Small factories and warehouses wrap perhaps a few dozen pallets a day, often where the goods stand. A fixed wrapper costs them floor space and fork-truck trips; wrapping by hand costs backs. They need a self-propelled pallet wrapping robot. One person walks it to a load and starts it, and it drives round by itself, winding stretch film from bottom to top. It must follow the load without marks or rails on the floor.

We sell packaging machines through dealers, who want one machine for most customers and repairs with ordinary tools. It is a mid-priced product: cost matters, but so do reliability and safe running among people.

It works indoors on dry, level concrete at 5 to 40 °C, and charges from a mains socket. EN 415-6 applies. If it touches someone at full speed, it must stop before anything rigid reaches them. The film must not drop if its lift fails, nor come down on a foot.

We have a general metal and plastics shop for cutting, forming, joining, machining and finishing, with outside moulders, foundries, toolmakers and electronics assemblers.

| Item | Target or limit |
|---|---|
| Output | 300 a year |
| Film roll | 500 mm high, 76 mm core, up to 250 mm across and 20 kg |
| Loads | from 1,200 x 800 mm, up to 1,900 mm high |
| Lowest film edge | 100 mm above floor at most |
| Film pull | adjustable, to at least 100 N |
| Speed round the load | up to 80 m/min |
| On-board supply | 24 V, 400 W, 6 h on a charge |
| Length while wrapping | 2,000 mm at most |
| Highest point at any time | 2,600 mm at most |
| Width taken beside a straight load side | 1,500 mm at most |
| Mass with full roll | 400 kg at most |
| Fork tines that must lift it | 125 x 40 mm |

**Design reasoning**

Four cases size this machine: 80 m/min (1.33 m/s) with 100 N of film pull, a full roll at the top, a touch at full speed, and a lift chain that breaks. I estimate the mass at 325 kg.

**Following the load**

A scanner with motor steering would cope with ragged loads, but it adds a drive, an encoder and a good deal of safety control. For a mid-priced machine I let the load steer. A spring turns the front wheels towards the pallet, and a wheel on a cranked arm feels its side and pushes back. At a corner the push vanishes and the spring turns the cart in.

The feeler's outer edge runs 920 mm from the cart's centreline. With a 635 mm wheelbase, turning about the load's corner takes atan(635/920) = 35 degrees of steering, so I allow 50 each way. The spring has 5 mm wire and 24 coils, 3.3 N/mm with 100 N of initial tension. Straight ahead it pulls 370 N on a 73 mm lever, 27 N m; at 30 degrees 19 N m remain. The feeler leads the kingpin by 222 mm, so it presses on the load with 27/0.222 = 122 N.

That short lead has a price. The wheel stands 775 mm to the side, so a step that meets it at more than atan(222/775) = 16 degrees steers the cart into the load. On a 145 mm radius that is a step of about 6 mm. The feeler's height is therefore adjustable, and it must run on the pallet's edge or a flush face.

For moving between pallets there is a tiller. A gas spring raises it when released, and the wrapping cycle runs only while it is upright.

**Driving and stopping**

Driving the front wheels would put the motor into the very part that 19 N m must swing quickly. I drive the rear with a bought transaxle: 250 W, 27:1, with differential and brake. At 2,750 rpm its 250 mm wheels run 80 m/min. Film pull of 100 N and 2% rolling resistance (64 N) ask for 164 N; the rated 22 N m gives 176 N. The 12 N over rest on a guessed resistance; at the allowed 400 kg 178 N are needed, so it must be measured or the transaxle made stronger.

A short, stiff bumper can't absorb this speed. I use a hoop of 1.52 mm spring steel, 110 mm tall, which gives about 320 mm before the tiller. Its switches open after some 25 mm. Motor and spring brake together pull 530 + 1,080 = 1,610 N, or 4.95 m/s². The stop takes 25 mm, plus 40 mm in the brake's 30 ms, plus 1.33²/(2 x 4.95) = 179 mm: 244 mm, before counting the hoop's own push. A hoop of 250 mm is stiffer and opens its switches after 20, but would leave only 250 - 239 = 11 to spare; 320 mm keeps the usual fifth in hand, up to a mass of about 365 kg. A high carriage takes weight off the braked wheels, so the speed then falls to 70 m/min.

**Weight behind the axle**

The film has to leave behind the body, so mast and carriage overhang the rear axle. The carriage with a full roll is about 48 kg, at most 500 mm behind it: 24 kg m. Two 33 kg batteries lie 391 mm ahead: 26 kg m. Two glides under the mast, 9 mm off the floor, stop the cart from rearing.

The mast is one folded channel of 3.04 mm steel, 210 x 148 mm. Its rear lips and two welded angles form the tracks for four 50 mm polyamide rollers, 302 mm apart in height. Even with all 470 N at the spindle, 378 mm behind the chain that holds it, this weight puts only about 290 N on each roller. A telescopic mast would be lower in transit, but 2,600 mm is allowed, and a carriage that rises past a fixed mast needs one chain and no second stage.

A lift with spur gears would waste less power but need a holding brake. A worm gearmotor, 150 W and 80:1, holds by itself and gives 770 N at 83 mm/s against about 520 N, trolley included, plus friction. Its current limit caps the chain at 1,200 N; an 08B-1 chain breaks at 17.8 kN. If the chain does fail, a sprung pawl that rode on it drops into a ladder in the mast. I estimate the arrest at 14 kN, still to be tested, and the trolley and ladder must be inspected afterwards. A loose plate under the carriage reverses the lift when it meets a foot.

**Pulling the film**

Powered pre-stretch saves film but adds a motor and drains the batteries. A braked roller meets the need: 5 N m on a 40 mm radius is 125 N. At full speed that makes 125 x 1.33 = 167 W of heat, so the brake has fins and a fan. The roller's ribbed TPU sleeve is moulded at 69 mm bore and stretched over a 69.85 mm tube. Two aluminium idlers lead the film off. The roll drops over a spindle that is free at the top.

**Making 300 a year**

Most of the structure is S235, laser cut and folded from eight stock thicknesses between 1.52 and 12.7 mm, then welded. The deck is 7.94 mm plate, with slots that locate the mast's seat and the axle hangers. The fork pockets are box tubes, and the rear one also ties the side plates together. Tiller and feeler arm are bent square tube in S355.

Shell and lid would need costly steel tools as injection mouldings. I thermoform them in ABS over plugs, which asks for draft, rounded rims and trimming afterwards. Their walls vary, so the lid's gap widens towards the crown, and the shell's M6 screws sit in 8.5 mm holes. The lid's hinges stand on steel posts and its frame is aluminium, so the plastic doesn't carry their torque.

Batteries, charger, controller, brake, gearmotors, bearings, sensors and switches are bought. The two circuit boards are ours.

**Cables, assembly and service**

Fixed cables climb a front corner of the mast behind saddles. The carriage's cable hangs in an energy chain and ends at a plug. The tiller's lead runs through the hollow kingpin, with a free loop at the pivot.

The chassis is welded and coated first, then takes the bumper's carrier, steering and transaxle. The mast is fitted out lying flat and bolted on with six M10. Electrics, shell, lid, tiller, feeler, bumper band, lift cover and carriage follow. Fuses and the battery plug lie directly under the lid. Hatches in the chain guard open at both sprockets, and with carriage, chain, drive sprocket and the mast's cap off, the trolley lifts out at the top.

**Check against the brief**

- Output: not shown; the methods suit 300 a year, but shop hours per machine must be worked out. Hard tooling is limited to forming plugs, one sleeve mould and an embossing tool for the keypad's film. Cost: not costed.
- Film roll: met; 500 x 250 mm fits, and the lift's 520 N, of 770, include its 20 kg, whose 196 N x 257 mm bend the carriage's floor at about 22 MPa.
- Load height and lowest edge: met; film reaches from 64 to 2,164 mm, where 100 and 1,900 are asked.
- Load footprint: to be tested at the corners, with the 6 mm step limit.
- Film pull: met, 125 N by the brake's rating; above about 110 N at full speed (98 at 400 kg) traction exceeds its continuous rating.
- Speed: 80 m/min with the carriage low; missed at the top, at 70, until the hoop is deep enough for 80.
- Supply: 24 V and 400 W met: the 50 A main fuse passes 1,200 W. Six hours: missed at an unbroken 400 W. 24 V x 110 Ah = 2,640 Wh is 6.6 h on paper, but lead batteries give about 15% less at this rate, so 5.6 h. They must hold 6 x 400/24 = 100 Ah at the six-hour rate even at 5 °C, where lead gives less still, which makes them larger and heavier.
- Length: 1,850 mm with the largest roll as drawn; to be checked with the feeler's guard, which will reach further forward than the hoop and makes it at least 1,002 + 320 + 625 = 1,947. The 53 mm left must also cover the further depth for 80 m/min with the carriage raised, and the feeler's forward swing when the cart steers away from the load.
- Highest point: met, 2,324 mm of 2,600 with the carriage raised.
- Width: met, 920 + 346 = 1,266 mm of 1,500.
- Mass: met by estimate, 325 kg, which leaves 75 kg for the larger batteries and the feeler's guard, but only 40 before the hoop must be deeper; to be weighed with them.
- Fork tines: they fit; pockets are 146 x 44.8 mm inside, at 314 mm centres. They must enter from the left, as the feeler arm is in the way on the right. The balance, with mast and roll behind the rear tine, is to be tested.
- Stop on touch: missed at the feeler, whose wheel runs outside the hoop and has no switch. The chassis must carry a soft, switched guard ahead of wheel and arm, as deep as the hoop and folding away for towing, when the arm swings forward; on the arm it would turn into the load at corners. At the hoop, to be tested: it gives 320 mm where 1.2 x 244 = 293 are needed on paper, but sliding tyres eat into the margin, so slick floors need a lower speed. For 80 m/min with the carriage raised the hoop must be deeper still.
- Fall catch, foot guard and EN 415-6: to be tested. If the worm gear fails, the chain may stay taut and hold the pawl off; the catch then needs a trip by speed. The largest roll overhangs the foot guard's plate by 63 mm, so the plate must grow.
- Mains charging: met; the charger takes 100-240 V. Ordinary tools: met for screwed parts, by hexagon keys and spanners. 40 °C: not shown; the brake, at 167 of its 200 W, the motors and the controller must be checked for heat.

The model that follows doesn't yet have the larger batteries, the feeler's guard, the hoop's depth for 80 m/min with the carriage raised, the foot guard's larger plate or the catch's trip by speed. Next:

1. Choose the batteries and fit their tray, since their weight lengthens the stop.
2. Measure stops with the carriage low and raised, then confirm the hoop's depth or add to it; release waits for this.
3. Lay out the feeler's guard to the same depth and check the length; release waits for this too.
4. Enlarge the foot guard's plate and give the catch its trip by speed, then do the other tests named above, fall catch and foot guard first; release waits for them as well.

design.py (build123d, millimetres) builds the pieces and their assembly, and ends with product, the parts list, where each made piece names the folder of its shop programs. Its other words: bodies: what moves as one, the first standing still; joins: how the copies of a body hold; joints: a tree, each at 0 in the pose drawn; stops: copies that meet at the end of a range; loops: pins that close a linkage; couples: gears, screws, belts and cables; followers: pushed along until they touch; rolls: how it runs on the floor; springs: their two ends; cables: drawn only; order: each copy with the way it comes from, and how far; show: about six seconds of the product at work; along: threaded on before the wire is fixed; carries: the load of its use; yearly: how many are made in a year; spec: the ratings, loads, sizes and flows of such a product; drives: what moves each axis; tools: tool points with their payload. Part 1 of 5:

FILE: design.py
"""Self-propelled pallet wrapping robot. The rear axle stands over the origin, the bumper points to -x, the pallet lies on the +y side."""

import functools
import math
from bisect import bisect
from itertools import accumulate

from build123d import *


ON = (Align.CENTER, Align.CENTER, Align.MIN)
UNDER = (Align.CENTER, Align.CENTER, Align.MAX)
BOTH = (-1, 1)


def sin(degrees):
    return math.sin(math.radians(degrees))


def cos(degrees):
    return math.cos(math.radians(degrees))


def tan(degrees):
    return math.tan(math.radians(degrees))


def outline(corners):
    """A face inside corners (x, y) or (x, y, radius)."""
    points = [Vector(c[0], c[1]) for c in corners]
    edges, ends = [], []
    for k, (corner, point) in enumerate(zip(corners, points)):
        radius = corner[2] if len(corner) > 2 else 0
        back, on = (points[k - 1] - point).normalized(), (points[(k + 1) % len(points)] - point).normalized()
        half = back.get_angle(on) / 2
        ends.append((point + back * (radius / tan(half)), point + on * (radius / tan(half))))
        if radius:
            edges.append(Edge.make_three_point_arc(ends[-1][0], point + (back + on).normalized() * (radius / sin(half) - radius), ends[-1][1]))
    edges += [Edge.make_line(a[1], b[0]) for a, b in zip(ends, ends[1:] + ends[:1]) if (a[1] - b[0]).length > 1e-6]
    face = Face(Wire(edges))
    return face if face.normal_at().Z > 0 else -face


def folded(points, thickness, radius=None):
    """The section of bent sheet: one face runs through the points, and the metal lies to its left."""
    radius = radius or 1.25 * thickness
    points = [Vector(*p) for p in points]
    ways = [(b - a).normalized() for a, b in zip(points, points[1:])]
    near, far = [], []
    for point, before, after in zip(points, ways[:1] + ways, ways + ways[-1:]):
        turn = before.cross(after).Z
        left = Vector(0, 0, 1).cross(before + after).normalized()
        across = point + left * (thickness / left.dot(Vector(0, 0, 1).cross(after)))
        bent = abs(turn) > 1e-9
        near.append((point.X, point.Y, bent * (radius + thickness * (turn > 0))))
        far.append((across.X, across.Y, bent * (radius + thickness * (turn < 0))))
    return outline(near + far[::-1])


def rect(x0, y0, x1, y1, radius=0):
    return outline([(x0, y0, radius), (x1, y0, radius), (x1, y1, radius), (x0, y1, radius)])


def mirrored(corners):
    """Half an outline, completed across the X axis."""
    return corners + [(x, -y, *rest) for x, y, *rest in corners[::-1]]


def level(z):
    return Plane.XY.offset(z)


def across(x):
    """The plane at x, with Y to the right and Z up."""
    return Plane.YZ.offset(x)


def along(y):
    """The plane at y, with X to the right and Z up; it extrudes toward -y."""
    return Plane.XZ.offset(-y)


def facing(x, y, z, way, x_dir=None):
    """A place whose Z points this way."""
    return Plane(origin=(x, y, z), x_dir=x_dir, z_dir=way).location


def drill(plane, spots, diameter, reach=15):
    with Locations(*(plane.location * Pos(*spot) for spot in spots)):
        Cylinder(diameter / 2, 2 * reach, mode=Mode.SUBTRACT)


def block(x0, y0, z0, x1, y1, z1, mode=Mode.ADD):
    with Locations(((x0 + x1) / 2, (y0 + y1) / 2, (z0 + z1) / 2)):
        Box(abs(x1 - x0), abs(y1 - y0), abs(z1 - z0), mode=mode)


def rod(place, diameter, length, mode=Mode.ADD):
    with Locations(place):
        Cylinder(diameter / 2, length, align=ON, mode=mode)


def spin(profile, mode=Mode.ADD):
    """Revolves corners (radius, z) about Z."""
    revolve(Plane.XZ * outline(profile), Axis.Z, mode=mode)


def stepped(outside, bore=(), start=0, lead=0.5):
    """The half section of a round piece from its steps (diameter, length) up Z. Ends and mouths have a lead-in; a step (diameter, length, 0) stays sharp."""
    def flank(steps, out):
        points, z = [], start
        for k, (d, length, *own) in enumerate(steps):
            c = min(own[0] if own else lead, length / 3)
            for near, height, way in ((k - 1, z, 1), (k + 1, z + length, -1)):
                free = c and (not 0 <= near < len(steps) or (d - steps[near][0]) * out > 2.4 * c)
                points += [(d / 2 - out * c, height), (d / 2, height + way * c)][::way] if free else [(d / 2, height)]
            z += length
        return points
    length = sum(step[1] for step in outside)
    points = flank(outside, 1) + (flank(bore, -1)[::-1] if bore else [(0, start + length), (0, start)])
    return [p for k, p in enumerate(points) if p != points[k - 1]]


PITCH = {3: 0.5, 4: 0.7, 5: 0.8, 6: 1, 8: 1.25, 10: 1.5, 12: 1.75, 16: 2}
CORE = {3: 2.5, 4: 3.3, 5: 4.2, 6: 5, 8: 6.8, 10: 8.5, 12: 10.2}
CLEAR = {3: 3.4, 4: 4.5, 5: 5.5, 6: 6.6, 8: 9, 10: 11, 12: 13, 16: 17}


def tap(place, size, depth):
    """A blind tapped hole down -Z of the place, drilled three pitches deeper."""
    core, floor = CORE[size] / 2, depth + 3 * PITCH[size]
    section = Plane.XZ * outline([(0, 0), (size / 2, 0), (size / 2, -depth), (core, -depth), (core, -floor), (0, -floor - core / tan(59))])
    with Locations(place):
        add(Solid.revolve(section, 360, Axis.Z), mode=Mode.SUBTRACT)


def thread(size, start, end, male=False, pitch=None):
    return {"male": male, "d": size, "pitch": pitch or PITCH[size], "from": list(start), "to": list(end)}


def stations(moves):
    """The places where bent stock starts and where each move ends. It runs along X and bends in the XY plane: lengths and (angle, radius) bends, left positive."""
    places = [Location()]
    for move in moves:
        if isinstance(move, tuple):
            side = math.copysign(move[1], move[0])
            places.append(places[-1] * Pos(0, side) * Rot(0, 0, move[0]) * Pos(0, -side))
        else:
            places.append(places[-1] * Pos(move, 0))
    return places


def bend_bar(section, moves):
    for place, move in zip(stations(moves), moves):
        face = place * (Plane.YZ * section)
        if isinstance(move, tuple):
            centre = (place * Pos(0, math.copysign(move[1], move[0]))).position
            revolve(face, Axis(centre, (0, 0, math.copysign(1, move[0]))), abs(move[0]))
        else:
            extrude(face, move, Plane(place).x_dir)


def square_tube(width, height, wall):
    return Face(rect(-width / 2, -height / 2, width / 2, height / 2, 2 * wall).outer_wire(), [rect(wall - width / 2, wall - height / 2, width / 2 - wall, height / 2 - wall, wall).outer_wire()])


def round_tube(outside, wall):
    return Face(Wire.make_circle(outside / 2), [Wire.make_circle(outside / 2 - wall)])


def sheet_pan(length, width, high, thickness):
    """Four sides folded up from a floor; the long sides run out over the corners, above a relief."""
    relief = 2.25 * thickness + 0.5
    u = lambda span: folded([(-span / 2, high), (-span / 2, 0), (span / 2, 0), (span / 2, high)], thickness)
    extrude(across(0) * u(width), length / 2 - relief, both=True)
    extrude(along(0) * u(length), width / 2 - relief, both=True)
    for side in BOTH:
        block(-length / 2, side * width / 2, relief, length / 2, side * (width / 2 - thickness), high)
        for end in BOTH:
            block(end * length / 2, 0, relief, end * (length / 2 - thickness), side * (width / 2 - thickness - 0.2), high)


def polar(radius, count, first=0):
    return [(radius * cos(a), radius * sin(a)) for a in (first + 360 * k / count for k in range(count))]


def grid(xs, ys):
    return [(x, y) for x in xs for y in ys]


def pair(value):
    return -value, value


# ---------------------------------------------------------------- standard parts

KEY_SIZE = {3: 2.5, 4: 3, 5: 4, 6: 5, 8: 6, 10: 8}
SPANNER = {3: 5.5, 4: 7, 5: 8, 6: 10, 8: 13, 10: 16, 12: 18, 16: 24, 18: 24, 20: 30, 22: 27}
NUT_HIGH = {4: 3.2, 5: 4.7, 6: 5.2, 8: 6.8, 10: 8.4, 12: 10.8, 16: 14.8}
WASHERS = {4: (4.3, 9, 0.8), 6: (6.4, 12, 1.6), 8: (8.4, 16, 1.6), 10: (10.5, 20, 2), 12: (13, 24, 2.5), 16: (17, 30, 3)}
CLIPS = {6: (12, 0.7), 9: (18.5, 1.1)}
CLINCH = {4: 5.4, 5: 6.4, 6: 8.7}  # the hole for a self-clinching nut


def hexagon(flats):
    return outline([(flats / 2 / cos(30) * cos(a), flats / 2 / cos(30) * sin(a)) for a in range(0, 360, 60)])


def shank(size, length):
    return [(0, -length), (size / 2 - 0.5, -length), (size / 2, 0.5 - length), (size / 2, 0)]


def cap_screw(size, length):
    """ISO 4762."""
    head = {3: 5.5, 4: 7, 5: 8.5, 6: 10, 8: 13, 10: 16}[size] / 2
    with BuildPart() as screw:
        spin(shank(size, length) + [(head, 0), (head, 0.9 * size), (0.9 * head, size), (0, size)])
        extrude(level(0.45 * size) * hexagon(KEY_SIZE[size]), size, mode=Mode.SUBTRACT)
    return screw.part


def button_screw(size, length):
    """ISO 7380."""
    head, high, key = {3: (5.7, 1.65, 2), 4: (7.6, 2.2, 2.5), 5: (9.5, 2.75, 3), 6: (10.5, 3.3, 4), 8: (14, 4.4, 5), 10: (17.5, 5.5, 6)}[size]
    with BuildPart() as screw:
        spin(shank(size, length) + [(head / 2, 0), (head / 2, 0.15 * high), (0.45 * head, 0.45 * high), (0.25 * head, high), (0, high)])
        extrude(level(0.35 * high) * hexagon(key), size, mode=Mode.SUBTRACT)
    return screw.part


def hex_bolt(size, length):
    """ISO 4017."""
    with BuildPart() as bolt:
        spin(shank(size, length) + [(0, 0)])
        extrude(hexagon(SPANNER[size]), {6: 4, 8: 5.3, 10: 6.4, 12: 7.5}[size])
    return bolt.part


def set_screw(size, length):
    """ISO 4026."""
    with BuildPart() as screw:
        spin(shank(size, length) + [(0, 0)])
        extrude(hexagon(size / 2), -0.5 * size, mode=Mode.SUBTRACT)
    return screw.part


def threaded_rod(size, length):
    with BuildPart() as part:
        spin(shank(size, length) + [(0, 0)])
    return part.part


def dowel(size, length):
    """ISO 2338."""
    with BuildPart() as pin:
        spin(stepped([(size, length)]))
    return pin.part


def nut(size, high, collar=0):
    with BuildPart() as part:
        extrude(hexagon(SPANNER[size]), high)
        rod(Pos(), 0.88 * SPANNER[size], high + collar)
        rod(Pos(), size, high + collar, Mode.SUBTRACT)
    return part.part


def wing_nut(size):
    """DIN 315."""
    with BuildPart() as part:
        extrude(along(0) * outline([(-0.9 * size, 0.45 * size), (0.9 * size, 0.45 * size), (2.5 * size, 1.7 * size), (2.5 * size, 2.6 * size, 5), (size, 2.6 * size), (0.7 * size, 1.3 * size), (-0.7 * size, 1.3 * size), (-size, 2.6 * size), (-2.5 * size, 2.6 * size, 5), (-2.5 * size, 1.7 * size)]), 0.2 * size, both=True)
        Cone(size, 0.8 * size, 1.3 * size, align=ON)
        rod(Pos(), size, 3 * size, Mode.SUBTRACT)
    return part.part


def clinch_nut(size):
    """Its shank goes down into the sheet, from the side away from the screw."""
    outside, high = {4: (7.9, 2), 5: (8.7, 2), 6: (11, 4)}[size]
    with BuildPart() as part:
        spin(stepped([(CLINCH[size], 0.9), (outside, high)], [(size, high + 0.9)], -0.9, 0))
    return part.part


def e_clip(groove):
    """DIN 6799."""
    outside, thickness = CLIPS[groove]
    with BuildPart() as clip:
        add(ring(groove, outside, thickness))
        block(0, -0.42 * groove, 0, outside, 0.42 * groove, thickness, Mode.SUBTRACT)
    return clip.part


def ring(bore, outside, high, start=0):
    """A washer, a sleeve, or a coil spring at its fitted length."""
    with BuildPart() as part:
        spin([(bore / 2, start), (outside / 2, start), (outside / 2, start + high), (bore / 2, start + high)])
    return part.part


BEARINGS = {"6005": (25, 47, 12), "6202": (15, 35, 11), "6204": (20, 47, 14), "6205": (25, 52, 15)}
BALL_ROW = 2  # half the width of the track


def housing(name, tight=0.02):
    """Diameter and depth of the seat that this bearing is pressed into, N7 in metal."""
    _, outside, width = BEARINGS[name]
    return outside - tight, width


def shaft_seat(name, pressed=True):
    """The diameter under this bearing: k6 if it is pressed on, g6 if it slides on."""
    return BEARINGS[name][0] + (0.01 if pressed else -0.02)


def inner_ring(name):
    bore, outside, width = BEARINGS[name]
    land = bore + 0.32 * (outside - bore)
    with BuildPart() as part:
        spin(stepped([(land, width / 2 - BALL_ROW), (land - 2.4, 2 * BALL_ROW), (land, width / 2 - BALL_ROW)], [(bore, width)], lead=0))
    return part.part


def outer_ring(name):
    """With its seals, and the row of balls that runs in the inner ring's track."""
    bore, outside, width = BEARINGS[name]
    race, near, far = (bore + 0.32 * (outside - bore)) / 2 + 0.3, width / 2 - BALL_ROW + 0.1, width / 2 + BALL_ROW - 0.1
    with BuildPart() as part:
        spin([(race, 0.3), (outside / 2 - 2, 0.3), (outside / 2 - 2, 0), (outside / 2, 0), (outside / 2, width), (outside / 2 - 2, width), (outside / 2 - 2, width - 0.3), (race, width - 0.3),
              (race, far), (race - 1.2, far), (race - 1.2, near), (race, near)])
    return part.part


def parallel_key(width, length):
    """DIN 6885 A, along Z; it stands out along X."""
    with BuildPart() as key:
        extrude(across(-width / 2) * rect(-width / 2, 0, width / 2, length, width / 2), width)
    return key.part


def keyseat(place, width, length):
    with Locations(place):
        add(parallel_key(width, length), mode=Mode.SUBTRACT)


def make_standard(code):
    """A fastener by its name in the standard, such as ISO4762 M6x16."""
    norm, sizes = code.split()
    size, *more = (float(number) for number in sizes.lstrip("M").split("x"))
    makers = {
        "ISO4762": cap_screw, "ISO7380": button_screw, "ISO4017": hex_bolt, "ISO4026": set_screw, "ROD": threaded_rod, "DIN315": wing_nut, "DIN6799": e_clip, "CLINCH": clinch_nut, "ISO2338": dowel,
        "ISO4032": lambda size: nut(size, NUT_HIGH[size]),
        "ISO4035": lambda size, pitch=None: nut(size, size / 2),
        "ISO10511": lambda size: nut(size, NUT_HIGH[size], 0.8 + size / 4),
        "ISO7089": lambda size: ring(*WASHERS[size]),
        "STANDOFF": lambda size, length: ring(size, 4.2, length),
    }
    return makers[norm](size, *more)


# ---------------------------------------------------------------- main sizes

THIN, SKIN, SHEET, PLATE, HEAVY, SLAB, THICK, MASSIVE = 1.52, 1.9, 3.04, 4.76, 6.35, 7.94, 9.53, 12.7  # stock thicknesses
HALF_WIDTH = 340
DECK_Z = 259
DECK_TOP = DECK_Z + SLAB
WHEELBASE = 635
STEER_POSE, STEER_LOCK = 30, 50
MAST_FRONT, MAST_REAR, MAST_HALF = 88, 236, 105
MAST_FOOT, MAST_TOP = 42, 2065
LIFT_DOWN, LIFT_UP = 912, 688
UP, DOWN, FORE, AFT, LEFT, RIGHT = (0, 0, 1), (0, 0, -1), (-1, 0, 0), (1, 0, 0), (0, -1, 0), (0, 1, 0)

AT = {}  # the places of each piece's copies
STANDARD = {}  # what each fastener is


def fasten(name, code, places):
    STANDARD[name], AT[name] = code, places


def copies(piece, name):
    return [place * piece for place in AT[name]]


def fasteners(name):
    return copies(make_standard(STANDARD[name]), name)

# ---------------------------------------------------------------- the dome: shell and lid

SKIRT_Z, CROWN_Z = 148, 828
DOME_FRONT, DOME_REAR, DOME_SIDE = (-772, -204, 3.2), (230, 60, 1.9), (346, 143, 3.9)  # at the skirt, at the crown, fullness
NOSE, TAIL = (0.37, 2.9), (0.13, 2.5)  # share of the length, squareness in plan
DOME_DRAFT = 2.6
WALL, RIM_R = 4, 9
LID_GAP, LID_RISE = 1.5, 3.5  # the gap widens toward the shell's crown, which comes off its plug up to twice as thick as the mean wall
LID_PULL = 30
LID_PLANE = Plane(origin=(0, 0, 0), x_dir=(1, 0, 0), z_dir=(0, -sin(LID_PULL), cos(LID_PULL)))
GRIP_X, GRIP_V, GRIP_R, GRIP_FLOOR = -227, -96, 68, 548  # finger notch, on the lid's plane
LID_OUTLINE = [(58, 555, 70), (-400, 555, 240), (-596, 430, 60), (-596, 150, 330), (-492, -79, 160), (44, -79, 80), (58, 120, 300)]
HATCH_OUTLINE = [(28, 522, 50), (-392, 522, 210), (-562, 415, 40), (-562, 160, 300), (-478, -24, 50), (16, -24, 50), (28, 125, 270)]
WALL_LEAN = 3  # the shell is trimmed lying on its opposite wall, which leans by this
SKIRT_OUTLINE = [(-700, 130), (-700, 212, 7), (-566, 212), (-566, 268, 7), (100, 268, 80), (140, 130)]
KEY_X, CHARGER_X, BAY_TOP = -265, -75, 345  # the main switch and the charger's inlet lie in two bays of the right skirt
BAYS = [corner for x, half in ((KEY_X, 35), (CHARGER_X, 40)) for corner in ((x - half, 268), (x - half, BAY_TOP, 7), (x + half, BAY_TOP, 7), (x + half, 268))]
NOSE_OUTLINE = [(-285, 130), (-285, 212, 7), (285, 212, 7), (285, 130)]
NOTCH_OUTLINE = [(-109, 130), (-109, 792, 7), (109, 792, 7), (109, 130)]
TRIMS = {  # the plane of each cut in the shell, its outline, and how deep it goes
    "nose": (Plane((-770, 0, 0), (0, -1, 0), (-cos(WALL_LEAN), 0, -sin(WALL_LEAN))), NOSE_OUTLINE, 130),
    "tail": (Plane((230, 0, 0), (0, 1, 0), (cos(WALL_LEAN), 0, -sin(WALL_LEAN))), NOTCH_OUTLINE, 230),
    "left": (Plane((0, -340, 0), (1, 0, 0), (0, -cos(WALL_LEAN), -sin(WALL_LEAN))), SKIRT_OUTLINE, 150),
    "right": (Plane((0, 340, 0), (-1, 0, 0), (0, cos(WALL_LEAN), -sin(WALL_LEAN))), [(-x, *rest) for x, *rest in SKIRT_OUTLINE[:4] + BAYS + SKIRT_OUTLINE[4:]], 150),
}
LID_FOOT = 541  # the lid's lower edge, along its pull
PANEL_PLANE = Plane(origin=(-172, -290, 643), x_dir=(1, 0, 0), z_dir=(0, -sin(45), cos(45)))
PANEL_W, PANEL_H = 334, 238
SCOOP_PLANE = Plane(origin=(GRIP_X, -337, 436), x_dir=(1, 0, 0), z_dir=(0, -cos(16), sin(16)))
SCOOP_R, SCOOP_TOP = 66, 156
HINGE_LEAN = 26
HINGE_PLANE = Plane(origin=(-75, 165, 812), x_dir=(1, 0, 0), z_dir=(0, sin(HINGE_LEAN), cos(HINGE_LEAN)))
PANEL_SCREWS = [(side * 152, up) for side in BOTH for up in (32, 211)]
PANEL_WINDOW = [(x, v, 8) for x, v in ((-315, 103), (-29, 103), (-29, 286), (-315, 286))]  # on the lid's plane
LOCK_PLANE = Plane(SCOOP_PLANE.location * Pos(0, 88, 0))
HINGES = (-60, 60)  # along the flat
LEAF_SCREWS, LID_LEAF, SHELL_LEAF = (-22, 0, 22), -16, 29
STRIP_HALF, STRIP_EDGES = 94, (2, 36)  # the steel strip that carries the hinges
HINGE_NOTCH = -STRIP_HALF - 3, -100, STRIP_HALF + 3, STRIP_EDGES[1] + 3, 7  # the shell stands clear of it
SHELL_SCREW_X, SHELL_SCREW_Z, SHELL_HOLE = (-503, -345, -164, -2), 286, 8.5  # the holes leave 1.25 all round, for forming and for heat


def dome_ring(angle, count=44):
    """Points round the dome at one height: a squarish nose and tail, joined by straight sides."""
    rise = (CROWN_Z - SKIRT_Z) * sin(angle)
    lean = rise * tan(DOME_DRAFT)
    front, rear, half = (top + (foot - top) * math.sqrt(1 - sin(angle) ** power) - math.copysign(lean, foot) for foot, top, power in (DOME_FRONT, DOME_REAR, DOME_SIDE))
    corner = lambda share, n: [(share * (rear - front) * (1 - abs(cos(k * 0.3)) ** (2 / n)), half * sin(k * 0.3) ** (2 / n)) for k in range(301)]
    fine = [Vector(rear - x, y, SKIRT_Z + rise) for x, y in corner(*TAIL)] + [Vector(front + x, y, SKIRT_Z + rise) for x, y in corner(*NOSE)[::-1]]
    run = [0, *accumulate((b - a).length for a, b in zip(fine, fine[1:]))]
    spots = [(bisect(run, d := run[-1] * 2 * k / count) - 1, d) for k in range(1, count // 2)]
    side = [fine[i] + (fine[i + 1] - fine[i]) * ((d - run[i]) / (run[i + 1] - run[i])) for i, d in spots]
    return [fine[0], *side, fine[-1], *(Vector(p.X, -p.Y, p.Z) for p in side[::-1])]


@functools.cache
def dome_grid():
    """Rings of points, each with its outward normal; the last two close in over the crown."""
    grid = []
    for angle in (k * 84 / 14 for k in range(15)):
        ring, above = dome_ring(angle), dome_ring(angle + 0.2)
        edge = Edge.make_spline(ring, periodic=True, parameters=list(range(len(ring) + 1)))
        grid.append([(p, edge.tangent_at(p).cross(q - p).normalized()) for p, q in zip(ring, above)])
    middle = sum(ring, Vector()) / len(ring)
    return grid + [[(middle + (p - middle) * share + Vector(0, 0, rise), Vector(0, 0, 1)) for p in ring] for share, rise in ((0.8, 3), (0.6, 3.6))]


@functools.cache
def dome(out):
    """The solid dome, grown by out, with the flat that the lid's hinges sit on."""
    rings = [[p + n * out for p, n in ring] for ring in dome_grid()]
    rings[0] = [Vector(p.X, p.Y, SKIRT_Z) for p in rings[0]]
    rings[-1] = [Vector(p.X, p.Y, dome_grid()[-1][0][0].Z + out) for p in rings[-1]]
    with BuildPart() as body:
        add(Solid.make_loft([Wire([Edge.make_spline(ring, periodic=True, parameters=list(range(len(ring) + 1)))]) for ring in rings]))
        with Locations(HINGE_PLANE.offset(out)):
            Box(900, 400, 60, align=ON, mode=Mode.SUBTRACT)
    return body.part


def dimple(radius, floor, draft, sunk, corner):
    """A drafted round pocket at the finger notch; sunk moves its faces into the plastic."""
    with BuildPart() as pocket:
        with Locations(LID_PLANE * Pos(GRIP_X, GRIP_V, floor - sunk)):
            foot = radius + sunk * (1 / cos(draft) - tan(draft))
            Cone(foot, foot + 260 * tan(draft), 260, align=ON)
        fillet(pocket.edges().filter_by(GeomType.CIRCLE).sort_by(SortBy.RADIUS)[0], corner + sunk)
    return pocket.part


def scoop(sunk):
    """The arched hollow that the lock sits in: its top wall leans 38 degrees to the floor, its sides 32 to the upright."""
    with BuildPart() as pocket:
        for lift in (0, 45):
            top = SCOOP_TOP + (lift - sunk) / tan(38) + sunk / sin(38)
            radius = SCOOP_R + (lift - sunk) / tan(58) + sunk / sin(58)
            with BuildSketch(SCOOP_PLANE.offset(lift - sunk)):
                add(outline([(-radius, -60, 0), (radius, -60, 0), (radius, top, radius - 0.5), (-radius, top, radius - 0.5)]))
        loft(ruled=True)
    return pocket.part


def panel_well(sunk):
    """The flat of the keypad: a shallow ramp in front, a steep wall behind."""
    front, rear = -PANEL_W / 2 - 7 - sunk * tan(15), PANEL_W / 2 + 7 + sunk * tan(37)
    with BuildPart() as pocket:
        with BuildSketch(PANEL_PLANE * Plane.XZ.offset(200).location):
            add(outline([(front, -sunk, 8 + sunk), (rear, -sunk, 3 + sunk), (rear + 150 / tan(74), 150 - sunk, 0), (front - 150 / tan(30), 150 - sunk, 0)]))
        extrude(amount=-700)
    return pocket.part


def pocketed(form, pocket, radius):
    """The form less a pocket, with the pocket's rim rounded."""
    skins = form.solid().shell(), pocket.solid().shell()
    with BuildPart() as body:
        add(form)
        add(pocket, mode=Mode.SUBTRACT)
        fillet([e for e in body.edges() if all(skin.distance_to(e @ 0.5) < 0.01 for skin in skins[::-1])], radius)
    return body.part


@functools.cache
def shell_form(sunk):
    """The shell's outside (sunk 0) or the tool that it is drawn over (sunk by one wall)."""
    return pocketed(dome(-sunk), dimple(GRIP_R + 17, GRIP_FLOOR - WALL - 3, 36, sunk, 4), RIM_R - sunk)


@functools.cache
def lid_form(sunk):
    """The lid's outside (sunk 0) or the tool that it is drawn over (sunk by one wall)."""
    form = Pos(0, 0, LID_RISE) * dome(LID_GAP + WALL - sunk)
    for pocket in (panel_well(sunk), scoop(sunk), dimple(GRIP_R, GRIP_FLOOR, 7, sunk, 3)):
        form = pocketed(form, pocket, RIM_R - sunk)
    return form


def lid_edge():
    with BuildSketch() as edge:
        add(outline(LID_OUTLINE))
        with Locations((GRIP_X, GRIP_V)):
            Circle(GRIP_R - 4, mode=Mode.SUBTRACT)
    return edge.face()


def hinge_screws(across):
    return [(x + step, across) for x in HINGES for step in LEAF_SCREWS]


@functools.cache
def shell_seats():
    """Where the shell's screws pass its inner face, each pointing outward."""
    seats = []
    for side in BOTH:
        for x in SHELL_SCREW_X:
            point, normal = max(dome(-WALL).find_intersection_points(Axis((x, 0, SHELL_SCREW_Z), (0, 1, 0))), key=lambda hit: hit[0].Y * side)
            out = Vector(normal.X, normal.Y).normalized()
            seats.append(Plane(point, Vector(0, 0, 1).cross(out), out * cos(WALL_LEAN) + Vector(0, 0, sin(WALL_LEAN))))
    return seats


def make_shell():
    with BuildPart() as shell:
        add(shell_form(0))
        add(shell_form(WALL), mode=Mode.SUBTRACT)
        extrude(LID_PLANE.offset(440) * outline(HATCH_OUTLINE), 500, mode=Mode.SUBTRACT)
        for plane, corners, depth in TRIMS.values():
            extrude(plane.offset(-depth) * outline(corners), depth + 20, mode=Mode.SUBTRACT)
        with Locations(*shell_seats()):
            Cylinder(SHELL_HOLE / 2, 20, mode=Mode.SUBTRACT)
        extrude(HINGE_PLANE * rect(*HINGE_NOTCH), 45, both=True, mode=Mode.SUBTRACT)
    return shell.part


def make_lid():
    with BuildPart() as lid:
        add(lid_form(0))
        add(lid_form(WALL), mode=Mode.SUBTRACT)
        extrude(LID_PLANE.offset(LID_FOOT) * lid_edge(), 400, mode=Mode.INTERSECT)
        extrude(LID_PLANE.offset(LID_FOOT) * outline(PANEL_WINDOW), 400, mode=Mode.SUBTRACT)
        drill(PANEL_PLANE, PANEL_SCREWS, 4.5)
        drill(LOCK_PLANE, [(0, 0)], 16.5)
        drill(HINGE_PLANE, hinge_screws(LID_LEAF), 4.5)
    return lid.part

# ---------------------------------------------------------------- chassis: one weldment

INNER = HALF_WIDTH - PLATE  # between the side plates
FORK_W, FORK_H, FORK_WALL, FORK_X = 152.4, 50.8, 3, (-485, -171)
FORK_Z = DECK_Z - FORK_H
SILL_Z, BEAM_Z = 12, (20, 126)
PLATE_REAR, PLATE_STEP, PLATE_MOUTH, PLATE_TOE, PLATE_TAB = -130, -519, 136, -572, (-586, 184)  # the band's end lies in the mouth, between the toe and the tab; the rear edge lets the tyre slide past
PLATE_SCREWS = (-503, 34), (-465, 34), (-535, 192)
BEAM_X, BULKHEAD_X = -430, -185
DECK_EDGE = [(-738, 150, 60), (-640, 285, 120), (-561, 318), (-561, HALF_WIDTH), (30, HALF_WIDTH), (40, 328), (MAST_FRONT, 325)]
AXLE_Z, HANGER_Y, HANGER_Z, AXLE_BOLT_X = 125, 200, 155, 38
HANGER_HALF, SEAT_HALF, SEAT_TOP = 68, 110, 600
TAB_W, TAB_H, TAB_PLAY, SEAT_TAB_X = 24, 6, 0.15, 10  # the hangers and the mast's seat stand in slots of the deck
SPINE_W, SPINE_WALL, SPINE_Y = 50.8, 3, 96  # two beams under the wings of the mast's seat
MAST_BOLTS = grid(pair(70), (310, 430, 550))
LOOM_HOLE, LEAD_WAY, LOOM_Y, LOOM_Z = 34, 12.5, -70, (490, 1655)
HEAD_SPIGOT, HEAD_SCREWS = 68, [(x - WHEELBASE, y) for x, y in polar(42, 4, 45)]
FORK_HALF = 60  # of the steering box
BUFFER_R, BUFFER_BORE, STOP_R = 16, 17.6, 150
STOP_ANGLE = STEER_LOCK + math.degrees(math.asin((FORK_HALF + BUFFER_R) / STOP_R))
STOP_POSTS = [(-STOP_R * cos(STOP_ANGLE) - WHEELBASE, y) for y in pair(STOP_R * sin(STOP_ANGLE))]
SPRING_POST = -600, 262
LAP_SENSOR, SENSOR_GAP = (-694, 99), 2  # the box's edge trips it at 26 degrees of steering
POST_FOOT = 12
BATTERY_Y, BATTERY_RODS = 35, (-580, -202)  # well forward, against the weight of the carriage
BOX_X, BOX_HALF, BOX_BACK = -310, 170, -150  # the control box
BOX_FEET = [(BOX_X + x, BOX_BACK - 24) for x in (-120, 0, 120)]
CHARGER_Y, KEY_Y, KEY_Z = 228, 298, 303
HINGE_POST_W, HINGE_POST_WALL, HINGE_POSTS, LOOM_CLIP_Z, CLIP_STUD = 25.4, 1.6, grid(pair(80), [20]), 700, 5  # on the hinges' flat
BUTTON_D = 22  # IEC 60947-5-1, in a hole of 22.3
CHARGER_HOLES = grid(pair(88), pair(45))
CHARGER_FEET = [(CHARGER_X + y, CHARGER_Y + x) for x, y in CHARGER_HOLES]
DECK_WAYS = [(-330, -285), (-72, -142)]  # cables to the bumper and to the transaxle
GUIDE, GUIDE_Y, SWITCH_Y, GUIDE_Z = 12.7, 230, 170, 79
BRACKET_W, BRACKET_PLAY, BRACKET_DROP = 20, 0.04, (SHELL_SCREW_Z - DECK_TOP) / cos(WALL_LEAN)
JIG_PIN, BRACKET_PIN = 6.2, facing(0, 21 * sin(WALL_LEAN) - BRACKET_DROP, -21 * cos(WALL_LEAN), (0, cos(WALL_LEAN), sin(WALL_LEAN)))  # a pin locates each bracket while it is welded


def make_deck():
    with BuildPart() as deck:
        extrude(level(DECK_Z) * outline(mirrored(DECK_EDGE)), SLAB)
        top = level(DECK_Z)
        drill(top, [(-WHEELBASE, 0)], HEAD_SPIGOT + 0.5)
        drill(top, DECK_WAYS, LOOM_HOLE)
        drill(top, [*STOP_POSTS, SPRING_POST], POST_FOOT + 0.3)
        drill(top, [LAP_SENSOR], 12)
        drill(top, HEAD_SCREWS + grid(BATTERY_RODS, [BATTERY_Y]), 8)
        drill(top, BOX_FEET + CHARGER_FEET, 6)
        drill(top, [tuple((bracket * BRACKET_PIN).position)[:2] for bracket in AT["Shell bracket"]], JIG_PIN)
        slots = [Pos(x, y) * Rot(0, 0, 90) for x, y in grid(pair(HANGER_HALF - HEAVY / 2), pair(HANGER_Y))] + [Pos(SEAT_TAB_X, y) for y in pair(SEAT_HALF - HEAVY / 2)]
        with Locations(top), Locations(*slots):
            Box(TAB_W + 2 * TAB_PLAY, HEAVY + 2 * TAB_PLAY, SLAB, align=ON, mode=Mode.SUBTRACT)
    return deck.part


def make_fork_pocket():
    with BuildPart() as tube:
        extrude(along(0) * square_tube(FORK_W, FORK_H, FORK_WALL), HALF_WIDTH, both=True)
    return tube.part


def make_deck_beam():
    """It leads the mast's moment to the rear fork pocket, and so to the side plates."""
    start = FORK_X[1] + FORK_W / 2
    with BuildPart() as beam:
        extrude(across(start) * square_tube(SPINE_W, SPINE_W, SPINE_WALL), MAST_FRONT - start)
    return beam.part


def make_left_plate():
    nose, first, second = FORK_X[0] - FORK_W / 2, FORK_X[0] + FORK_W / 2, FORK_X[1] - FORK_W / 2
    edge = [(PLATE_TOE, SILL_Z, 2), (PLATE_REAR, SILL_Z, 2), (PLATE_REAR, FORK_Z), (second, FORK_Z), (second, DECK_Z), (first, DECK_Z), (first, FORK_Z), (nose, FORK_Z),
            (nose, PLATE_TAB[1], 2.5), (*PLATE_TAB, 2), (PLATE_TAB[0], PLATE_MOUTH, 2), (PLATE_STEP, PLATE_MOUTH, 2.5), (PLATE_STEP, BEAM_Z[0], 2.5), (PLATE_TOE, BEAM_Z[0], 2)]
    with BuildPart() as plate:
        extrude(along(-INNER) * outline(edge), PLATE)
        drill(along(-INNER), PLATE_SCREWS, 4)
    return plate.part


def make_right_plate():
    """Cut back where the feeler arm swings."""
    edge = [(BEAM_X, SILL_Z, 2), (PLATE_REAR, SILL_Z, 2), (PLATE_REAR, FORK_Z), (BULKHEAD_X, FORK_Z), (BULKHEAD_X, BEAM_Z[1], 4), (BEAM_X, BEAM_Z[1], 2)]
    with BuildPart() as plate:
        extrude(along(HALF_WIDTH) * outline(edge), PLATE)
    return plate.part


def make_front_beam():
    low, high = BEAM_Z
    with BuildPart() as beam:
        extrude(along(0) * folded([(BEAM_X + 40, high), (BEAM_X, high), (BEAM_X, low), (BEAM_X + 40, low)], PLATE), INNER, both=True)
        drill(across(BEAM_X), grid(pair(GUIDE_Y), [GUIDE_Z]), 20.3)
        drill(across(BEAM_X), grid(pair(SWITCH_Y), [GUIDE_Z]), 12.5)
    return beam.part


def make_bulkhead():
    with BuildPart() as wall:
        extrude(across(BULKHEAD_X) * rect(-INNER, BEAM_Z[0], INNER, FORK_Z), PLATE)
        half = GUIDE / 2 + 0.25
        for y in pair(GUIDE_Y):  # slots, so that the bumper can rock as well as slide
            extrude(across(BULKHEAD_X) * rect(y - half - 5, GUIDE_Z - half, y + half + 5, GUIDE_Z + half, half), PLATE, mode=Mode.SUBTRACT)
        extrude(across(BULKHEAD_X) * rect(-320, 178, -195, FORK_Z + 20, 8), PLATE, mode=Mode.SUBTRACT)  # the driver's way to the feeler arm's bolts
    return wall.part


def make_axle_hanger():
    with BuildPart() as hanger:
        extrude(along(0) * folded([(-HANGER_HALF, DECK_Z), (-HANGER_HALF, HANGER_Z), (HANGER_HALF, HANGER_Z), (HANGER_HALF, DECK_Z)], HEAVY), 28, both=True)
        for end in BOTH:
            block(end * HANGER_HALF, -TAB_W / 2, DECK_Z, end * (HANGER_HALF - HEAVY), TAB_W / 2, DECK_Z + TAB_H)
        drill(level(HANGER_Z), grid(pair(AXLE_BOLT_X), [0]), CLEAR[10])
    return hanger.part


def make_mast_seat():
    toe, neck = MAST_FRONT - 140, MAST_FRONT - 45
    with BuildPart() as seat:
        extrude(level(DECK_TOP) * folded([(toe, -SEAT_HALF), (MAST_FRONT, -SEAT_HALF), (MAST_FRONT, SEAT_HALF), (toe, SEAT_HALF)], HEAVY), SEAT_TOP - DECK_TOP)
        extrude(along(0) * outline([(toe, DECK_TOP + 40), (neck, SEAT_TOP), (toe, SEAT_TOP)]), SEAT_HALF, both=True, mode=Mode.SUBTRACT)
        for side in BOTH:
            block(SEAT_TAB_X - TAB_W / 2, side * SEAT_HALF, DECK_TOP - TAB_H, SEAT_TAB_X + TAB_W / 2, side * (SEAT_HALF - HEAVY), DECK_TOP)
        drill(across(MAST_FRONT), MAST_BOLTS, CLEAR[10])
        drill(across(MAST_FRONT), [(LOOM_Y, LOOM_Z[0])], LOOM_HOLE)
    return seat.part


def make_shell_bracket():
    """The screw's hole is at the origin, and Z points out through the shell."""
    section = folded([(11, 0), (-BRACKET_DROP, 0), (32 * sin(WALL_LEAN) - BRACKET_DROP, -32 * cos(WALL_LEAN))], SHEET)
    with BuildPart() as bracket:
        extrude(across(0) * section, BRACKET_W / 2, both=True)
        drill(level(0), [(0, 0)], CLINCH[6])
        drill(Plane(BRACKET_PIN), [(0, 0)], JIG_PIN, 5)
    return bracket.part


HINGE_SEATS = [HINGE_PLANE.from_local_coords((*spot, -PLATE)) for spot in HINGE_POSTS]
HINGE_POST_H = HINGE_SEATS[0].Z - DECK_TOP


def make_hinge_post():
    """Its top is cut to the slope of the hinges' flat."""
    with BuildPart() as post:
        extrude(square_tube(HINGE_POST_W, HINGE_POST_W, HINGE_POST_WALL), HINGE_POST_H + HINGE_POST_W)
        split(bisect_by=Plane((0, 0, HINGE_POST_H), z_dir=HINGE_PLANE.z_dir), keep=Keep.BOTTOM)
        drill(along(-HINGE_POST_W / 2), [(0, LOOM_CLIP_Z - DECK_TOP)], CLIP_STUD, 4)
    return post.part


def make_hinge_strip():
    """It lies flush in the shell's notch, so the hinges bear on the chassis and not on plastic."""
    with BuildPart() as strip:
        extrude(rect(-STRIP_HALF, STRIP_EDGES[0], STRIP_HALF, STRIP_EDGES[1], 5), -PLATE)
        drill(level(0), hinge_screws(SHELL_LEAF), 4)
    return strip.part


def make_switch_bracket():
    with BuildPart() as bracket:
        extrude(across(KEY_X) * folded([(KEY_Y - 32, DECK_TOP), (KEY_Y + SHEET, DECK_TOP), (KEY_Y + SHEET, BAY_TOP)], SHEET), 40, both=True)
        drill(along(KEY_Y), [(KEY_X, KEY_Z)], BUTTON_D + 0.3)
    return bracket.part


SEATS = [seat.location for seat in shell_seats()]
AT["Fork pocket"] = [Pos(x, 0, DECK_Z - FORK_H / 2) for x in FORK_X]
AT["Deck beam"] = [Pos(0, y, DECK_Z - SPINE_W / 2) for y in pair(SPINE_Y)]
AT["Hinge post"] = [Pos(seat.X, seat.Y, DECK_TOP) for seat in HINGE_SEATS]
AT["Hinge strip"] = [HINGE_PLANE.location]
AT["Axle hanger"] = [Pos(0, y, 0) for y in pair(HANGER_Y)]
AT["Shell bracket"] = [seat * Pos(0, 0, -BRACKET_PLAY) for seat in SEATS]
fasten("Plate screw", "ISO7380 M4x6", [facing(x, -HALF_WIDTH, z, LEFT) for x, z in PLATE_SCREWS])
fasten("Shell washer", "ISO7089 M6", [seat * Pos(0, 0, WALL) for seat in SEATS])
fasten("Shell nut", "CLINCH M6", [bracket * facing(0, 0, -SHEET, DOWN) for bracket in AT["Shell bracket"]])
fasten("Shell screw", "ISO7380 M6x16", [washer * Pos(0, 0, WASHERS[6][2]) for washer in AT["Shell washer"]])

# ---------------------------------------------------------------- traction: a transaxle, and a wheel on each half shaft

REAR_TYRE_W, REAR_RIM_R, REAR_TRACK = 70, 108, 298
HUB_IN, HUB_OUT, WHEEL_SHAFT = 262, 312, 20
TUBE_END, SHAFT_IN, SHAFT_END = 245, 205, 337
MOTOR_X, MOTOR_Z, CASE_Y, MOTOR_END, BRAKE_END = -115, 10, (60, 140), -120, -165  # from the axle
PAD_LOW = HANGER_Z - 12
WHEEL_KEY = Pos(WHEEL_SHAFT / 2 - 0.5, 0, HUB_IN + 6), 6, 36  # DIN 6885


def make_transaxle():
    with BuildPart() as case:
        extrude(along(CASE_Y[1]) * outline([(75, -76, 64), (75, 76, 64), (MOTOR_X - 57, MOTOR_Z + 57, 50), (MOTOR_X - 57, MOTOR_Z - 57, 50)]), CASE_Y[1] - CASE_Y[0])
        fillet([e for face in case.faces().filter_by(Axis.Y) for e in face.edges()], 6)
        rod(facing(0, -TUBE_END, 0, RIGHT), 50, 2 * TUBE_END)
        for side in BOTH:
            rod(facing(0, sum(CASE_Y) / 2, 0, (0, side, 0)), 76, 62)
            block(-54, side * HANGER_Y - 25, PAD_LOW - AXLE_Z, 54, side * HANGER_Y + 25, HANGER_Z - AXLE_Z)
            rod(facing(0, side * SHAFT_IN, 0, (0, side, 0)), 25.1, 50, Mode.SUBTRACT)
        for end, diameter in ((BRAKE_END, 90), (MOTOR_END, 100), (MOTOR_END + 26, 105)):  # parking brake, end shield, motor
            rod(facing(MOTOR_X, end, MOTOR_Z, RIGHT), diameter, CASE_Y[0] - end + 6)
        drill(level(HANGER_Z - AXLE_Z), grid(pair(AXLE_BOLT_X), pair(HANGER_Y)), CLEAR[10])
    return case.part


def make_half_shaft():
    with BuildPart() as shaft:
        spin(stepped([(25, HUB_IN - SHAFT_IN - 0.2), (WHEEL_SHAFT - 0.02, HUB_OUT - HUB_IN - 2), (16, SHAFT_END - HUB_OUT + 2)], start=SHAFT_IN + 0.2))
        keyseat(*WHEEL_KEY)
    return shaft.part


def make_rear_wheel():
    """A deep-dished disc."""
    out, inside, floor = REAR_TRACK + REAR_TYRE_W / 2, REAR_TRACK - REAR_TYRE_W / 2, HUB_OUT - 7
    with BuildPart() as wheel:
        spin([(WHEEL_SHAFT / 2 + 0.5, HUB_IN), (22, HUB_IN), (24, floor - 6, 6), (95, floor - 6, 5), (101, inside), (REAR_RIM_R, inside), (REAR_RIM_R, out), (100, out, 3), (93, floor, 10), (26, floor, 3), (21, HUB_OUT, 2),
              (WHEEL_SHAFT / 2, HUB_OUT), (WHEEL_SHAFT / 2, HUB_IN + 0.5)])
        block(0, -3, HUB_IN, WHEEL_SHAFT / 2 + 2.8, 3, HUB_OUT, Mode.SUBTRACT)
    return wheel.part


def solid_tyre(rim, radius, width, middle):
    with BuildPart() as tyre:
        spin([(rim, middle - width / 2), (radius, middle - width / 2 + 2, 8), (radius, middle + width / 2 - 2, 8), (rim, middle + width / 2)])
    return tyre.part


def make_rear_tyre():
    return solid_tyre(REAR_RIM_R, AXLE_Z, REAR_TYRE_W, REAR_TRACK)


REAR_HUBS = [facing(0, 0, AXLE_Z, (0, side, 0), UP) for side in BOTH]
AT["Transaxle"] = [Pos(0, 0, AXLE_Z)]
AT["Half shaft"] = AT["Rear wheel"] = AT["Rear tyre"] = REAR_HUBS
AT["Wheel key"] = [hub * WHEEL_KEY[0] for hub in REAR_HUBS]
fasten("Rear washer", "ISO7089 M16", [hub * Pos(0, 0, HUB_OUT) for hub in REAR_HUBS])
fasten("Rear nut", "ISO10511 M16", [hub * Pos(0, 0, HUB_OUT + WASHERS[16][2]) for hub in REAR_HUBS])
fasten("Axle bolt", "ISO4017 M10x35", [facing(x, y, PAD_LOW, DOWN) for x, y in grid(pair(AXLE_BOLT_X), pair(HANGER_Y))])
fasten("Axle nut", "ISO10511 M10", [Pos(x, y, HANGER_Z + HEAVY) for x, y in grid(pair(AXLE_BOLT_X), pair(HANGER_Y))])

# ---------------------------------------------------------------- bumper: a hoop that slides back or rocks against two springs, and opens one of two switches
# The soft hoop is the bumper's stroke: it gives 320 mm, as far as the tiller, under about 430 N, and springs back. The switches open after 25 mm.
# Within 5 ms the motor brakes with 530 N, and within 30 ms the spring brake adds 1080 N. From 80 m/min the cart then stops 215 mm after the touch, or 235 if its tyres slide at 0.8.
# A high carriage takes weight off the braked wheels, so the board lowers the top speed to 70 m/min as the carriage climbs, and the stop grows no longer.

BAND_R, BAND_CENTRE, BAND_H, BAND_T = 387, (-837, 109), 110, THIN
TAIL_ANGLES, TAIL_LENGTHS = (7.5, 14), (368, 227)
BAND_MOVES = [TAIL_LENGTHS[0], (TAIL_ANGLES[0] - TAIL_ANGLES[1] - 180, BAND_R), TAIL_LENGTHS[1]]
BAND = Pos(*BAND_CENTRE, GUIDE_Z) * Rot(0, 0, 180 - TAIL_ANGLES[0]) * Pos(-TAIL_LENGTHS[0], BAND_R)
STRIP_IN, STRIP_W, STRIP_SCREWS = 15, 20, grid([0], (-37, -7, 13, 45))
BAND_SEATS = [Pos(STRIP_IN, 0) * facing(0, 0, 0, RIGHT, FORE), stations(BAND_MOVES)[-1] * Pos(-STRIP_IN, 0) * facing(0, 0, 0, RIGHT, FORE)]  # Z outward, Y up
CARRIER_X, BUMPER_TRAVEL = -462, 6  # the switches open after 2
BUSH_FLANGE, BUSH_THREAD, GUIDE_WASHER = 4, 17, 2
GUIDE_LONG = BULKHEAD_X + PLATE - CARRIER_X
BUMPER_GAP = BEAM_X - BUSH_FLANGE - CARRIER_X
BUMPER_SPRING = {"wire": 1.6, "outer": 22, "active_coils": 4, "free_length": 38, "fitted_length": BUMPER_GAP, "ends": "closed"}
NECK, PLUNGER, SWITCH_X = 30, 7, BEAM_X + PLATE + 9  # each switch is set between two nuts, 3 either way
CARRIER_DIP = 215, BEAM_Z[1]  # half width and top, where the arm's bracket swings over it


def make_bumper_band():
    with BuildPart() as band:
        bend_bar(rect(-BAND_T / 2, -BAND_H / 2, BAND_T / 2, BAND_H / 2), BAND_MOVES)
        for seat in BAND_SEATS:
            drill(Plane(seat), STRIP_SCREWS, CLEAR[6])
    return band.part


def make_band_strip():
    with BuildPart() as strip:
        extrude(rect(-STRIP_W / 2, 2 - BAND_H / 2, STRIP_W / 2, BAND_H / 2, 1.5), SHEET)
        drill(level(0), STRIP_SCREWS, CLEAR[6])
    return strip.part


def make_bumper_carrier():
    wings = []
    for seat in BAND_SEATS:
        face = Plane(BAND * seat).offset(-BAND_T / 2)
        back = face.x_dir * math.copysign(1, face.x_dir.X)
        wings.append([tuple(p)[:2] for p in (face.origin - back * 20, face.origin + back * ((CARRIER_X - face.origin.X) / back.X))])
    with BuildPart() as carrier:
        extrude(level(GUIDE_Z) * folded(wings[0] + wings[1][::-1], HEAVY), BAND_H / 2, both=True)
        extrude(across(CARRIER_X) * rect(-CARRIER_DIP[0], CARRIER_DIP[1], CARRIER_DIP[0], FORK_Z, 6), -HEAVY, mode=Mode.SUBTRACT)
        for seat in BAND_SEATS:
            drill(Plane(BAND * seat), STRIP_SCREWS, 6)
        drill(across(CARRIER_X), grid(pair(GUIDE_Y), [GUIDE_Z]), 8.5)
    return carrier.part


def make_guide_pin():
    """It runs through the front beam and the bulkhead; the washer on its tail holds the spring's preload."""
    with BuildPart() as pin:
        rod(Pos(), GUIDE, GUIDE_LONG)
        tap(Pos(0, 0, GUIDE_LONG), 8, 15)
        tap(facing(0, 0, 0, DOWN), 8, 15)
    return pin.part


def make_guide_washer():
    return ring(8.4, 24, GUIDE_WASHER)


def make_guide_bush():
    """Its nose centres the spring, and ends the bumper's travel."""
    nose = BUMPER_GAP - BUMPER_TRAVEL
    with BuildPart() as bush:
        spin(stepped([(17.5, nose), (28, BUSH_FLANGE), (20, BUSH_THREAD, 1)], [(14, nose, 0), (13, BUSH_FLANGE + BUSH_THREAD, 0.3)], start=-BUSH_FLANGE - nose))
    return bush.part


def coil(spring):
    return ring(spring["outer"] - 2 * spring["wire"], spring["outer"], spring["fitted_length"])


def make_bumper_spring():
    return coil(BUMPER_SPRING)


def make_bumper_switch():
    with BuildPart() as switch:
        block(-38, -9, -26, 12, 9, 0)
        fillet(switch.edges().filter_by(Axis.Y), 2)
        rod(Pos(), 12, NECK)
        rod(Pos(0, 0, -16), PLUNGER + 0.1, NECK + 16, Mode.SUBTRACT)
    return switch.part


def make_switch_plunger():
    with BuildPart() as plunger:
        spin(stepped([(PLUNGER, SWITCH_X - CARRIER_X + 4)], start=-4, lead=1))
    return plunger.part

GUIDES = [facing(CARRIER_X, y, GUIDE_Z, AFT, UP) for y in pair(GUIDE_Y)]
AT["Bumper band"] = [BAND]
AT["Band strip"] = [BAND * seat * Pos(0, 0, BAND_T / 2) for seat in BAND_SEATS]
AT["Guide pin"] = AT["Bumper spring"] = GUIDES
AT["Guide washer"] = [guide * Pos(0, 0, GUIDE_LONG) for guide in GUIDES]
AT["Guide bush"] = [guide * Pos(0, 0, BEAM_X - CARRIER_X) for guide in GUIDES]
AT["Bumper switch"] = AT["Switch plunger"] = [facing(SWITCH_X, y, GUIDE_Z, FORE, (0, math.copysign(1, y), 0)) for y in pair(SWITCH_Y)]
fasten("Band screw", "ISO7380 M6x12", [strip * Pos(*spot, SHEET) for strip in AT["Band strip"] for spot in STRIP_SCREWS])
fasten("Bush nut", "ISO4035 M20x1.5", [bush * Pos(0, 0, PLATE) for bush in AT["Guide bush"]])
fasten("Carrier screw", "ISO4762 M8x16", [guide * facing(0, 0, -HEAVY, DOWN) for guide in GUIDES])
fasten("Guide screw", "ISO4762 M8x12", [washer * Pos(0, 0, GUIDE_WASHER) for washer in AT["Guide washer"]])
fasten("Switch nut", "ISO4035 M12x1", [facing(x, y, GUIDE_Z, way, UP) for x, way in ((BEAM_X + PLATE, AFT), (BEAM_X, FORE)) for y in pair(SWITCH_Y)])

# ---------------------------------------------------------------- steering: a welded box on a hollow kingpin; its own X points to the rear, its Y to the pallet

STEERING = Pos(-WHEELBASE, 0, 0) * Rot(0, 0, -STEER_POSE)
FORK_FRONT, FORK_REAR, FORK_LOW, FORK_TOP = -160, 125, 72, 200
FORK_BRIM = FORK_HALF + 2  # top and front stand proud of the sides
FRONT_R, FRONT_RIM_R, FRONT_TYRE_W, FRONT_TRACK = 95, 75, 50, 93
FRONT_HUB = 67, 105  # over the two bearings
HEAD_LOW, HEAD_TOP, HEAD_FLANGE = 240, 330, 10
LEVER_Z, LEVER_R, LEVER_HALF, FLATS, KINGPIN_TOP = 334, 80, 15, 21, 366
KINGPIN_FOOT, KINGPIN_THREAD, FLAT_FOOT, FLAT_PLAY = FORK_TOP - 18, LEVER_Z + THICK - 3, LEVER_Z - 1, 0.2
HOOK_Z, HOOK_D = 388, 12
STOP_Z, STOP_H = 173, 16  # the polyurethane sleeves, 90 Shore A, that the box meets at full lock
STOP_ROOT, STOP_ROOT_H, STOP_NECK = 50, 12, 20  # of their posts
ARM_BOLT_Z = 190
ARM_BOLTS, ARM_DOWELS, DOWEL_D = grid((-39, -13, 13, 39), [ARM_BOLT_Z]), grid(pair(26), [ARM_BOLT_Z]), 6
PIVOT_X, PIVOT_Z, PIVOT_D = -193, 106, 12  # at full left lock the lowered tiller passes over the bumper
TILLER_W, TILLER_WALL, TILLER_LEAN, TILLER_SWING = 31.75, 2.3, 17, 60
BUSH_D, BUSH_W, LUG_GAP = 16, 36, 36.6
REST_Z, UPRIGHT_Z = 162, 186  # the bolt that the upright tiller leans on, and the switch that it presses
LEAD_EXIT = -105, 150  # the tiller's lead leaves by the right wall
STRUT_X, STRUT_Z, STRUT_PIN, STRUT_EYE, TAIL_PIN = 90, 62, 8, 8, 12
STRUT_CRANK = -34, -(TILLER_W + TAIL_PIN) / 2  # the tail pin lies across the front of the tiller, below its pivot
FACE_X, FACE_LOW = FORK_FRONT - HEAVY, PIVOT_Z + 13  # the lowered tiller's tail passes 3 under this edge
STOP_BAR = MASSIVE, 31.75


def make_box_top():
    with BuildPart() as plate:
        extrude(level(FORK_TOP) * rect(FORK_FRONT, -FORK_BRIM, FORK_REAR, FORK_BRIM), -PLATE)
        drill(level(FORK_TOP), [(0, 0)], 30.3)
    return plate.part


def make_box_left():
    with BuildPart() as side:
        extrude(along(-FORK_HALF) * rect(FORK_FRONT, FORK_LOW, FORK_REAR, FORK_TOP - PLATE), -PLATE)
        drill(along(-FORK_HALF), [(0, FRONT_R)], 20.3)
    return side.part


def make_box_right():
    with BuildPart() as side:
        add(make_box_left().mirror(Plane.XZ))
        drill(along(FORK_HALF), [LEAD_EXIT], LEAD_WAY)
    return side.part


def make_box_front():
    with BuildPart() as plate:
        extrude(across(FACE_X) * rect(-FORK_BRIM, FACE_LOW, FORK_BRIM, FORK_TOP, 2), HEAVY)
        drill(across(FACE_X), [(0, REST_Z)], 8)
        drill(across(FACE_X), [(0, UPRIGHT_Z)], 12)
    return plate.part


def make_stop_bar():
    """It stands on edge from side to side of the box, and the lowered tiller's tail meets it flat."""
    wide, high = STOP_BAR
    with BuildPart() as bar:
        extrude(along(0) * rect(-wide / 2, 0, wide / 2, high), FORK_HALF - PLATE, both=True)
    return bar.part


def make_box_back():
    with BuildPart() as plate:
        extrude(across(FORK_REAR) * rect(-FORK_HALF, FORK_LOW, FORK_HALF, FORK_TOP, 2), THICK)
        drill(across(FORK_REAR), ARM_BOLTS, 8)
        drill(across(FORK_REAR), ARM_DOWELS, DOWEL_D - 0.02)
    return plate.part


def make_kingpin_plate():
    """Doubles the box's top round the kingpin."""
    with BuildPart() as plate:
        extrude(level(FORK_TOP - PLATE) * rect(-60, -48, 60, 48, 6), -THICK)
        drill(level(FORK_TOP - PLATE), [(0, 0)], 30.3)
    return plate.part


def make_tiller_lug():
    with BuildPart() as lug:
        extrude(along(0) * outline([(FACE_X, FACE_LOW + 2), (FACE_X, PIVOT_Z + 52), (PIVOT_X - 15, PIVOT_Z + 12, 15), (PIVOT_X - 15, PIVOT_Z - 15, 14), (PIVOT_X + 12, PIVOT_Z - 15, 12)]), HEAVY / 2, both=True)
        drill(along(0), [(PIVOT_X, PIVOT_Z)], PIVOT_D + 0.2)
    return lug.part


def make_strut_lug():
    with BuildPart() as lug:
        extrude(along(TILLER_W / 2) * outline([(FORK_REAR, FORK_LOW + 4), (FORK_REAR, FORK_LOW + 54), (STRUT_X - 12, STRUT_Z + 8, 10), (STRUT_X - 12, STRUT_Z - 12, 10), (STRUT_X + 8, STRUT_Z - 12, 10)]), HEAVY)
        drill(along(TILLER_W / 2), [(STRUT_X, STRUT_Z)], STRUT_PIN + 0.2)
    return lug.part


STUB_THREAD = FRONT_HUB[1] - 2, FRONT_HUB[1] + 25
